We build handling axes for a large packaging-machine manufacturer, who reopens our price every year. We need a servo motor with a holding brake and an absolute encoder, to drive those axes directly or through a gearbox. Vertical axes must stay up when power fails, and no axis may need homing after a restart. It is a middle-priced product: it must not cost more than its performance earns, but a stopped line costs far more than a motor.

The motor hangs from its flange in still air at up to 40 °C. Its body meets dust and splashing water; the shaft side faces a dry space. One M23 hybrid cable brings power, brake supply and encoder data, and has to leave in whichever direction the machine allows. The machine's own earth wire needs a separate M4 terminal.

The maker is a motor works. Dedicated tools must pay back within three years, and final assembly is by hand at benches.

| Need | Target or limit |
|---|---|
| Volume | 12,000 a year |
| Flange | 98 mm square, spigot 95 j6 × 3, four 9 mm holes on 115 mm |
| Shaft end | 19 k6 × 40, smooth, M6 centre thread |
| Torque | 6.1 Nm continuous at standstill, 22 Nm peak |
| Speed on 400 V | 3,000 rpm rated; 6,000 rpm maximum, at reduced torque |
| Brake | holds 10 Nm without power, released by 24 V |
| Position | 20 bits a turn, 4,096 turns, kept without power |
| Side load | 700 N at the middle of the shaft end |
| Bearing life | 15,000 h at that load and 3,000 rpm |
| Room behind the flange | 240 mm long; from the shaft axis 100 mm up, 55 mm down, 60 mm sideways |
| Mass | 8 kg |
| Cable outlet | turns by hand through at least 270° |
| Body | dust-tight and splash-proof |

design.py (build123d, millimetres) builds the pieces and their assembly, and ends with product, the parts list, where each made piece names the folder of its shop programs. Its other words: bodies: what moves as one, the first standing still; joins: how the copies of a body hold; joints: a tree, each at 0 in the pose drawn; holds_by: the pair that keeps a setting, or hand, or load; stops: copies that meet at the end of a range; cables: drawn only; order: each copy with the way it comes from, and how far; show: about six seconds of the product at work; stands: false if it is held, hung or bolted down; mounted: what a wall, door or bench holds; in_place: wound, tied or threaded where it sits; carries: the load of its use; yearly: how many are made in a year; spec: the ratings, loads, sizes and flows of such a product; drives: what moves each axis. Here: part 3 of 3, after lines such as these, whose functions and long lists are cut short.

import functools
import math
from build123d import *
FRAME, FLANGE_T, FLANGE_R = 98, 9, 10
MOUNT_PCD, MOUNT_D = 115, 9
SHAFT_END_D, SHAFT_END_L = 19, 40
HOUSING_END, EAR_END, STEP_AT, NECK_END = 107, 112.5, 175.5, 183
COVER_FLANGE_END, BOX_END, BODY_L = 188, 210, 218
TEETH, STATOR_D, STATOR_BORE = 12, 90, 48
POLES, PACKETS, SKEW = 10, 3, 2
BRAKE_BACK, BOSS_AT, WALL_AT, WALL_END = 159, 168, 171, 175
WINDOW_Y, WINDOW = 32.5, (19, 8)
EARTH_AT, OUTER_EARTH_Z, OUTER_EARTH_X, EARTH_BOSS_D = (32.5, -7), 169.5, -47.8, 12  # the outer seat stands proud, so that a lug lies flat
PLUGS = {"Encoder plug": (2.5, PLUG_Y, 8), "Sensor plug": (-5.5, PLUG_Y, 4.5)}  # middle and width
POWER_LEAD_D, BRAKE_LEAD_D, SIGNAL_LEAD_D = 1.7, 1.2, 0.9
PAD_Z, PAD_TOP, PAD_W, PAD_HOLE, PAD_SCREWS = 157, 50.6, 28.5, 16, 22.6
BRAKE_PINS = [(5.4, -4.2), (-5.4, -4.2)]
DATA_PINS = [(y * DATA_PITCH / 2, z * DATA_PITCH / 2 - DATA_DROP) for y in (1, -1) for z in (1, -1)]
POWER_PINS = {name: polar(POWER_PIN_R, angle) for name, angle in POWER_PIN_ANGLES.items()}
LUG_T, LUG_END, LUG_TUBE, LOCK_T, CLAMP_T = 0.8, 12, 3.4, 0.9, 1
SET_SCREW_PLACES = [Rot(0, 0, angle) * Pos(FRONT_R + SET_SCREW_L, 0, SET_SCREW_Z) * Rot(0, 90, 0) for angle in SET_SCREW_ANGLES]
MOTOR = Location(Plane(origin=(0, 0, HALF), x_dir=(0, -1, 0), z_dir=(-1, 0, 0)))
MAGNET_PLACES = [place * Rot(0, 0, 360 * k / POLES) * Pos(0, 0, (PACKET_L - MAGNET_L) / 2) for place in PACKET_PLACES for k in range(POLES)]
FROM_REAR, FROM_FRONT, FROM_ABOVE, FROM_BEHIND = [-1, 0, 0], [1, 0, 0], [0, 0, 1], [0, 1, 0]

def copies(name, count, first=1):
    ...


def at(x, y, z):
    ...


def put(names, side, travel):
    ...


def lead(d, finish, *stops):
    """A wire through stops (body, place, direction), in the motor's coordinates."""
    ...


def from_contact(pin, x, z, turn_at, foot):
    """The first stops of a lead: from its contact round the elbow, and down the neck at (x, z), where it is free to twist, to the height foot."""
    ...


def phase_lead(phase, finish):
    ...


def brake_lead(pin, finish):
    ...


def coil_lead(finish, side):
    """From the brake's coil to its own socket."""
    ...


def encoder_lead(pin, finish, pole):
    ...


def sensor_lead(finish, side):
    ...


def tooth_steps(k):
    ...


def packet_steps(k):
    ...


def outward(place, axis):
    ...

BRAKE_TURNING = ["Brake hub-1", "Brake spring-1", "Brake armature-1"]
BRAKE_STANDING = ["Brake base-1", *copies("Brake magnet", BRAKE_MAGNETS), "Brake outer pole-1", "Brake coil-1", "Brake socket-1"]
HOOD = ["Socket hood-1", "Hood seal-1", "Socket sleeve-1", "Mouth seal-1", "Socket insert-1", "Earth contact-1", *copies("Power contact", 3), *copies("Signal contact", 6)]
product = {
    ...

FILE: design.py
    # Rails, all from the drive in the cabinet through the M23 socket:
    #   three phases from a 400 V system, 5.07 A at standstill and 21.6 A peak: leads U, V, W of 1 mm2 to the stator's plug, whose header stands on the link board;
    #   24 V, 0.75 A from the drive's brake output: two leads of 0.5 mm2 to the brake's plug; without them the magnets hold the armature;
    #   12 V, 0.1 A and a data pair: four leads of 0.14 mm2 to the encoder's plug; the encoder also reads the PT1000 through two leads with a plug at each end;
    #   protective earth: 1 mm2 to a lug on the rear housing, which meets the stator housing and the socket's base in bare metal;
    #   the earth contact's tongue earths the socket's sleeve, the hood that it is pressed into, and through the hood's screws the barrel.
    # Fuses, current limit and safe torque off are the drive's, and the PT1000 makes it cut out when the winding is too hot.
    "cables": [
        phase_lead("U", "brown plastic"), phase_lead("V", "black plastic"), phase_lead("W", "grey plastic"),
        brake_lead(BRAKE_PINS[0], "red plastic"), brake_lead(BRAKE_PINS[1], "blue plastic"), coil_lead("red plastic", 1), coil_lead("blue plastic", -1),
        lead(POWER_LEAD_D, "green plastic", *from_contact(POWER_PINS["PE"], 5, PAD_Z, 9, 46),
             ("frame", (5.5, WINDOW_Y, WALL_AT + 1), (0, 0, 1)), ("frame", (14, 30, NECK_END - 2.8), (1, -0.35, 0)), ("frame", (29, 17, NECK_END - 3.5), (0.45, -1, -0.15)),
             ("frame", (EARTH_AT[0], EARTH_AT[1] + LUG_END - 1, WALL_END + LUG_TUBE / 2), (0, -1, 0))),
        *[encoder_lead(pin, f"{colour} plastic", pole) for pin, colour, pole in zip(DATA_PINS, ("orange", "purple", "pink", "white"), (0.5, 1.5, -1.5, -0.5))],
        sensor_lead("red plastic", 1), sensor_lead("white plastic", -1),
    ],
    "order": [
        *[{"group": f"tooth {k + 1}", "steps": tooth_steps(k)} for k in range(TEETH)],
        {"group": "stator", "steps": [
            *[put(f"@tooth {k + 1}", FROM_REAR, 100) for k in range(TEETH)],
            put("Retaining ring-1", FROM_REAR, 25), put("Retaining ring-2", FROM_FRONT, 25), put("Link board-1", FROM_REAR, 20), put("Stator header-1", FROM_REAR, 20),
            put("Winding sensor-1", FROM_REAR, 20)]},
        # The housing is heated to 160 C, which gives 0.2 of play; two rods in the keys' grooves clock the stator as it drops in, and the keys take their place
        {"group": "housed stator", "steps": [{"put": ["Stator housing-1"]}, put("@stator", FROM_REAR, 100), put(copies("Stator key", 2), FROM_REAR, 20), {"put": ["Potting-1"], "in_place": "poured"}]},
        *[{"group": f"packet {k + 1}", "steps": packet_steps(k)} for k in range(PACKETS)],
        # The magnets are bonded on after all pressing of packets and rings, and magnetised under the wrap. Both bearings go on by their inner rings.
        # The brake's gap is set last, in the open: with the brake released and its pilot against the bearing, the hub is slid up to a feeler and locked.
        {"group": "rotor", "steps": [
            {"put": ["Shaft-1"]}, put("Balance ring-1", FROM_REAR, 160), *[put(f"@packet {k + 1}", FROM_REAR, 160) for k in range(PACKETS)], put("Balance ring-2", FROM_REAR, 90),
            *[put(f"Magnet-{k}", outward(place, (1, 0, 0)), 10) for k, place in enumerate(MAGNET_PLACES, 1)], {"put": ["Magnet wrap-1"], "in_place": "wound"},
            put(["Front bearing inner ring-1", "Front bearing outer ring-1"], FROM_FRONT, 65), put("Shoulder ring-1", FROM_FRONT, 50),
            put("Brake key-1", FROM_ABOVE, 15), put(BRAKE_TURNING, FROM_REAR, 75), put(BRAKE_STANDING, FROM_REAR, 55),
            put(["Rear bearing inner ring-1", "Rear bearing outer ring-1"], FROM_REAR, 25), put("Bearing shim-1", FROM_REAR, 15), put("Circlip-1", FROM_REAR, 15),
            *[put(f"Set screw-{k}", outward(MOTOR * place, (0, 0, 1)), 20) for k, place in enumerate(SET_SCREW_PLACES, 1)]]},
        # The rear housing is wired while it is open and empty. The hood comes with its leads and their plugs, which pass barrel, base and pad.
        {"group": "guard", "steps": [{"put": ["Lead guard-1"]}, put("Probe plug-1", FROM_REAR, 55)]},
        {"group": "rear end", "steps": [
            {"put": ["Rear housing-1"]}, put("@guard", FROM_FRONT, 70), put(copies("Guard screw", 2), FROM_REAR, 30),
            put("Socket gasket-1", FROM_ABOVE, 15), put("Socket base-1", FROM_ABOVE, 15), put(copies("Socket screw", 4), FROM_ABOVE, 30), put("Swivel seal-1", FROM_ABOVE, 15),
            put("Socket barrel-1", FROM_ABOVE, 20), put(HOOD, FROM_REAR, 35), put(copies("Hood screw", 2), FROM_ABOVE, 20),
            {"put": ["Stator plug-1"], "path": [[-29.5, 0, 0], [0, 0, -11], [70, 0, 0]]},
            put("@rotor", FROM_FRONT, 80), put(copies("Brake screw", 4), FROM_REAR, 40)]},
        # The rotor goes in between centres: one reaches through flange and stator to the M6 centre hole, the other holds the encoder's cone, until the front
        # bearing is in its seat. Two rods in the screw tunnels clock the rear housing, whose plugs mate in the last 7 mm.
        {"put": ["Front flange-1"]}, put("Wave washer-1", FROM_REAR, 25), put("Flange seal-1", FROM_REAR, 15),
        put("@housed stator", FROM_REAR, 30), put("Housing gasket-1", FROM_REAR, 30), put("@rear end", FROM_REAR, 170), put(copies("Tie screw", 4), FROM_REAR, 190),
        put("Brake plug-1", FROM_REAR, 20),
        put("Shield plate-1", FROM_REAR, 20), put(["Plate screw-2", "Plate screw-4"], FROM_REAR, 25),
        put("Earth lug-1", FROM_REAR, 20), put("Lock washer-1", FROM_REAR, 20), put("Lug screw-1", FROM_REAR, 25),
        put(["Encoder body-1", "Encoder shaft-1"], FROM_REAR, 25), put("Encoder screw-1", FROM_REAR, 55), put(["Plate screw-1", "Plate screw-3"], FROM_REAR, 45),
        *[{"put": [f"{name}-1"], "path": [[6.5, 0, 0], [0, 0, 30]]} for name in PLUGS],
        put("Cover gasket-1", FROM_REAR, 35), put("Encoder cover-1", FROM_REAR, 40), put(copies("Cover screw", 4), FROM_REAR, 50),
        put("Earth clamp-1", FROM_BEHIND, 10), put("Earth screw-1", FROM_BEHIND, 20), put("Rating plate-1", FROM_BEHIND, 10),
    ],
    "show": [
        {"move": {"swivel": 120}, "seconds": 1}, {"move": {"swivel": -60}, "seconds": 1.2}, {"move": {"swivel": 0, "shaft": 180}, "seconds": 0.8},
        {"move": {"shaft": 1260}, "seconds": 2, "steady": True}, {"move": {"shaft": 720}, "seconds": 1.2},
    ],
    "carries": [{"on": ["Shaft-1"], "newtons": 700}],
    "stands": False,
    "mounted": ["Front flange-1"],
    "spec": {
        "size": [BODY_L + SHAFT_END_L, FRAME, 139], "grams": 7000, "volts": 400,
        "mates": [["Front flange-1", f"PCD {MOUNT_PCD}"]],
        "loads": [{"on": "Shaft-1", "newtons": 700, "way": [0, 0, -1], "at": at(0, 0, -SHAFT_END_L / 2)}, {"joint": "shaft", "newton_metres": 22}],
    },
}
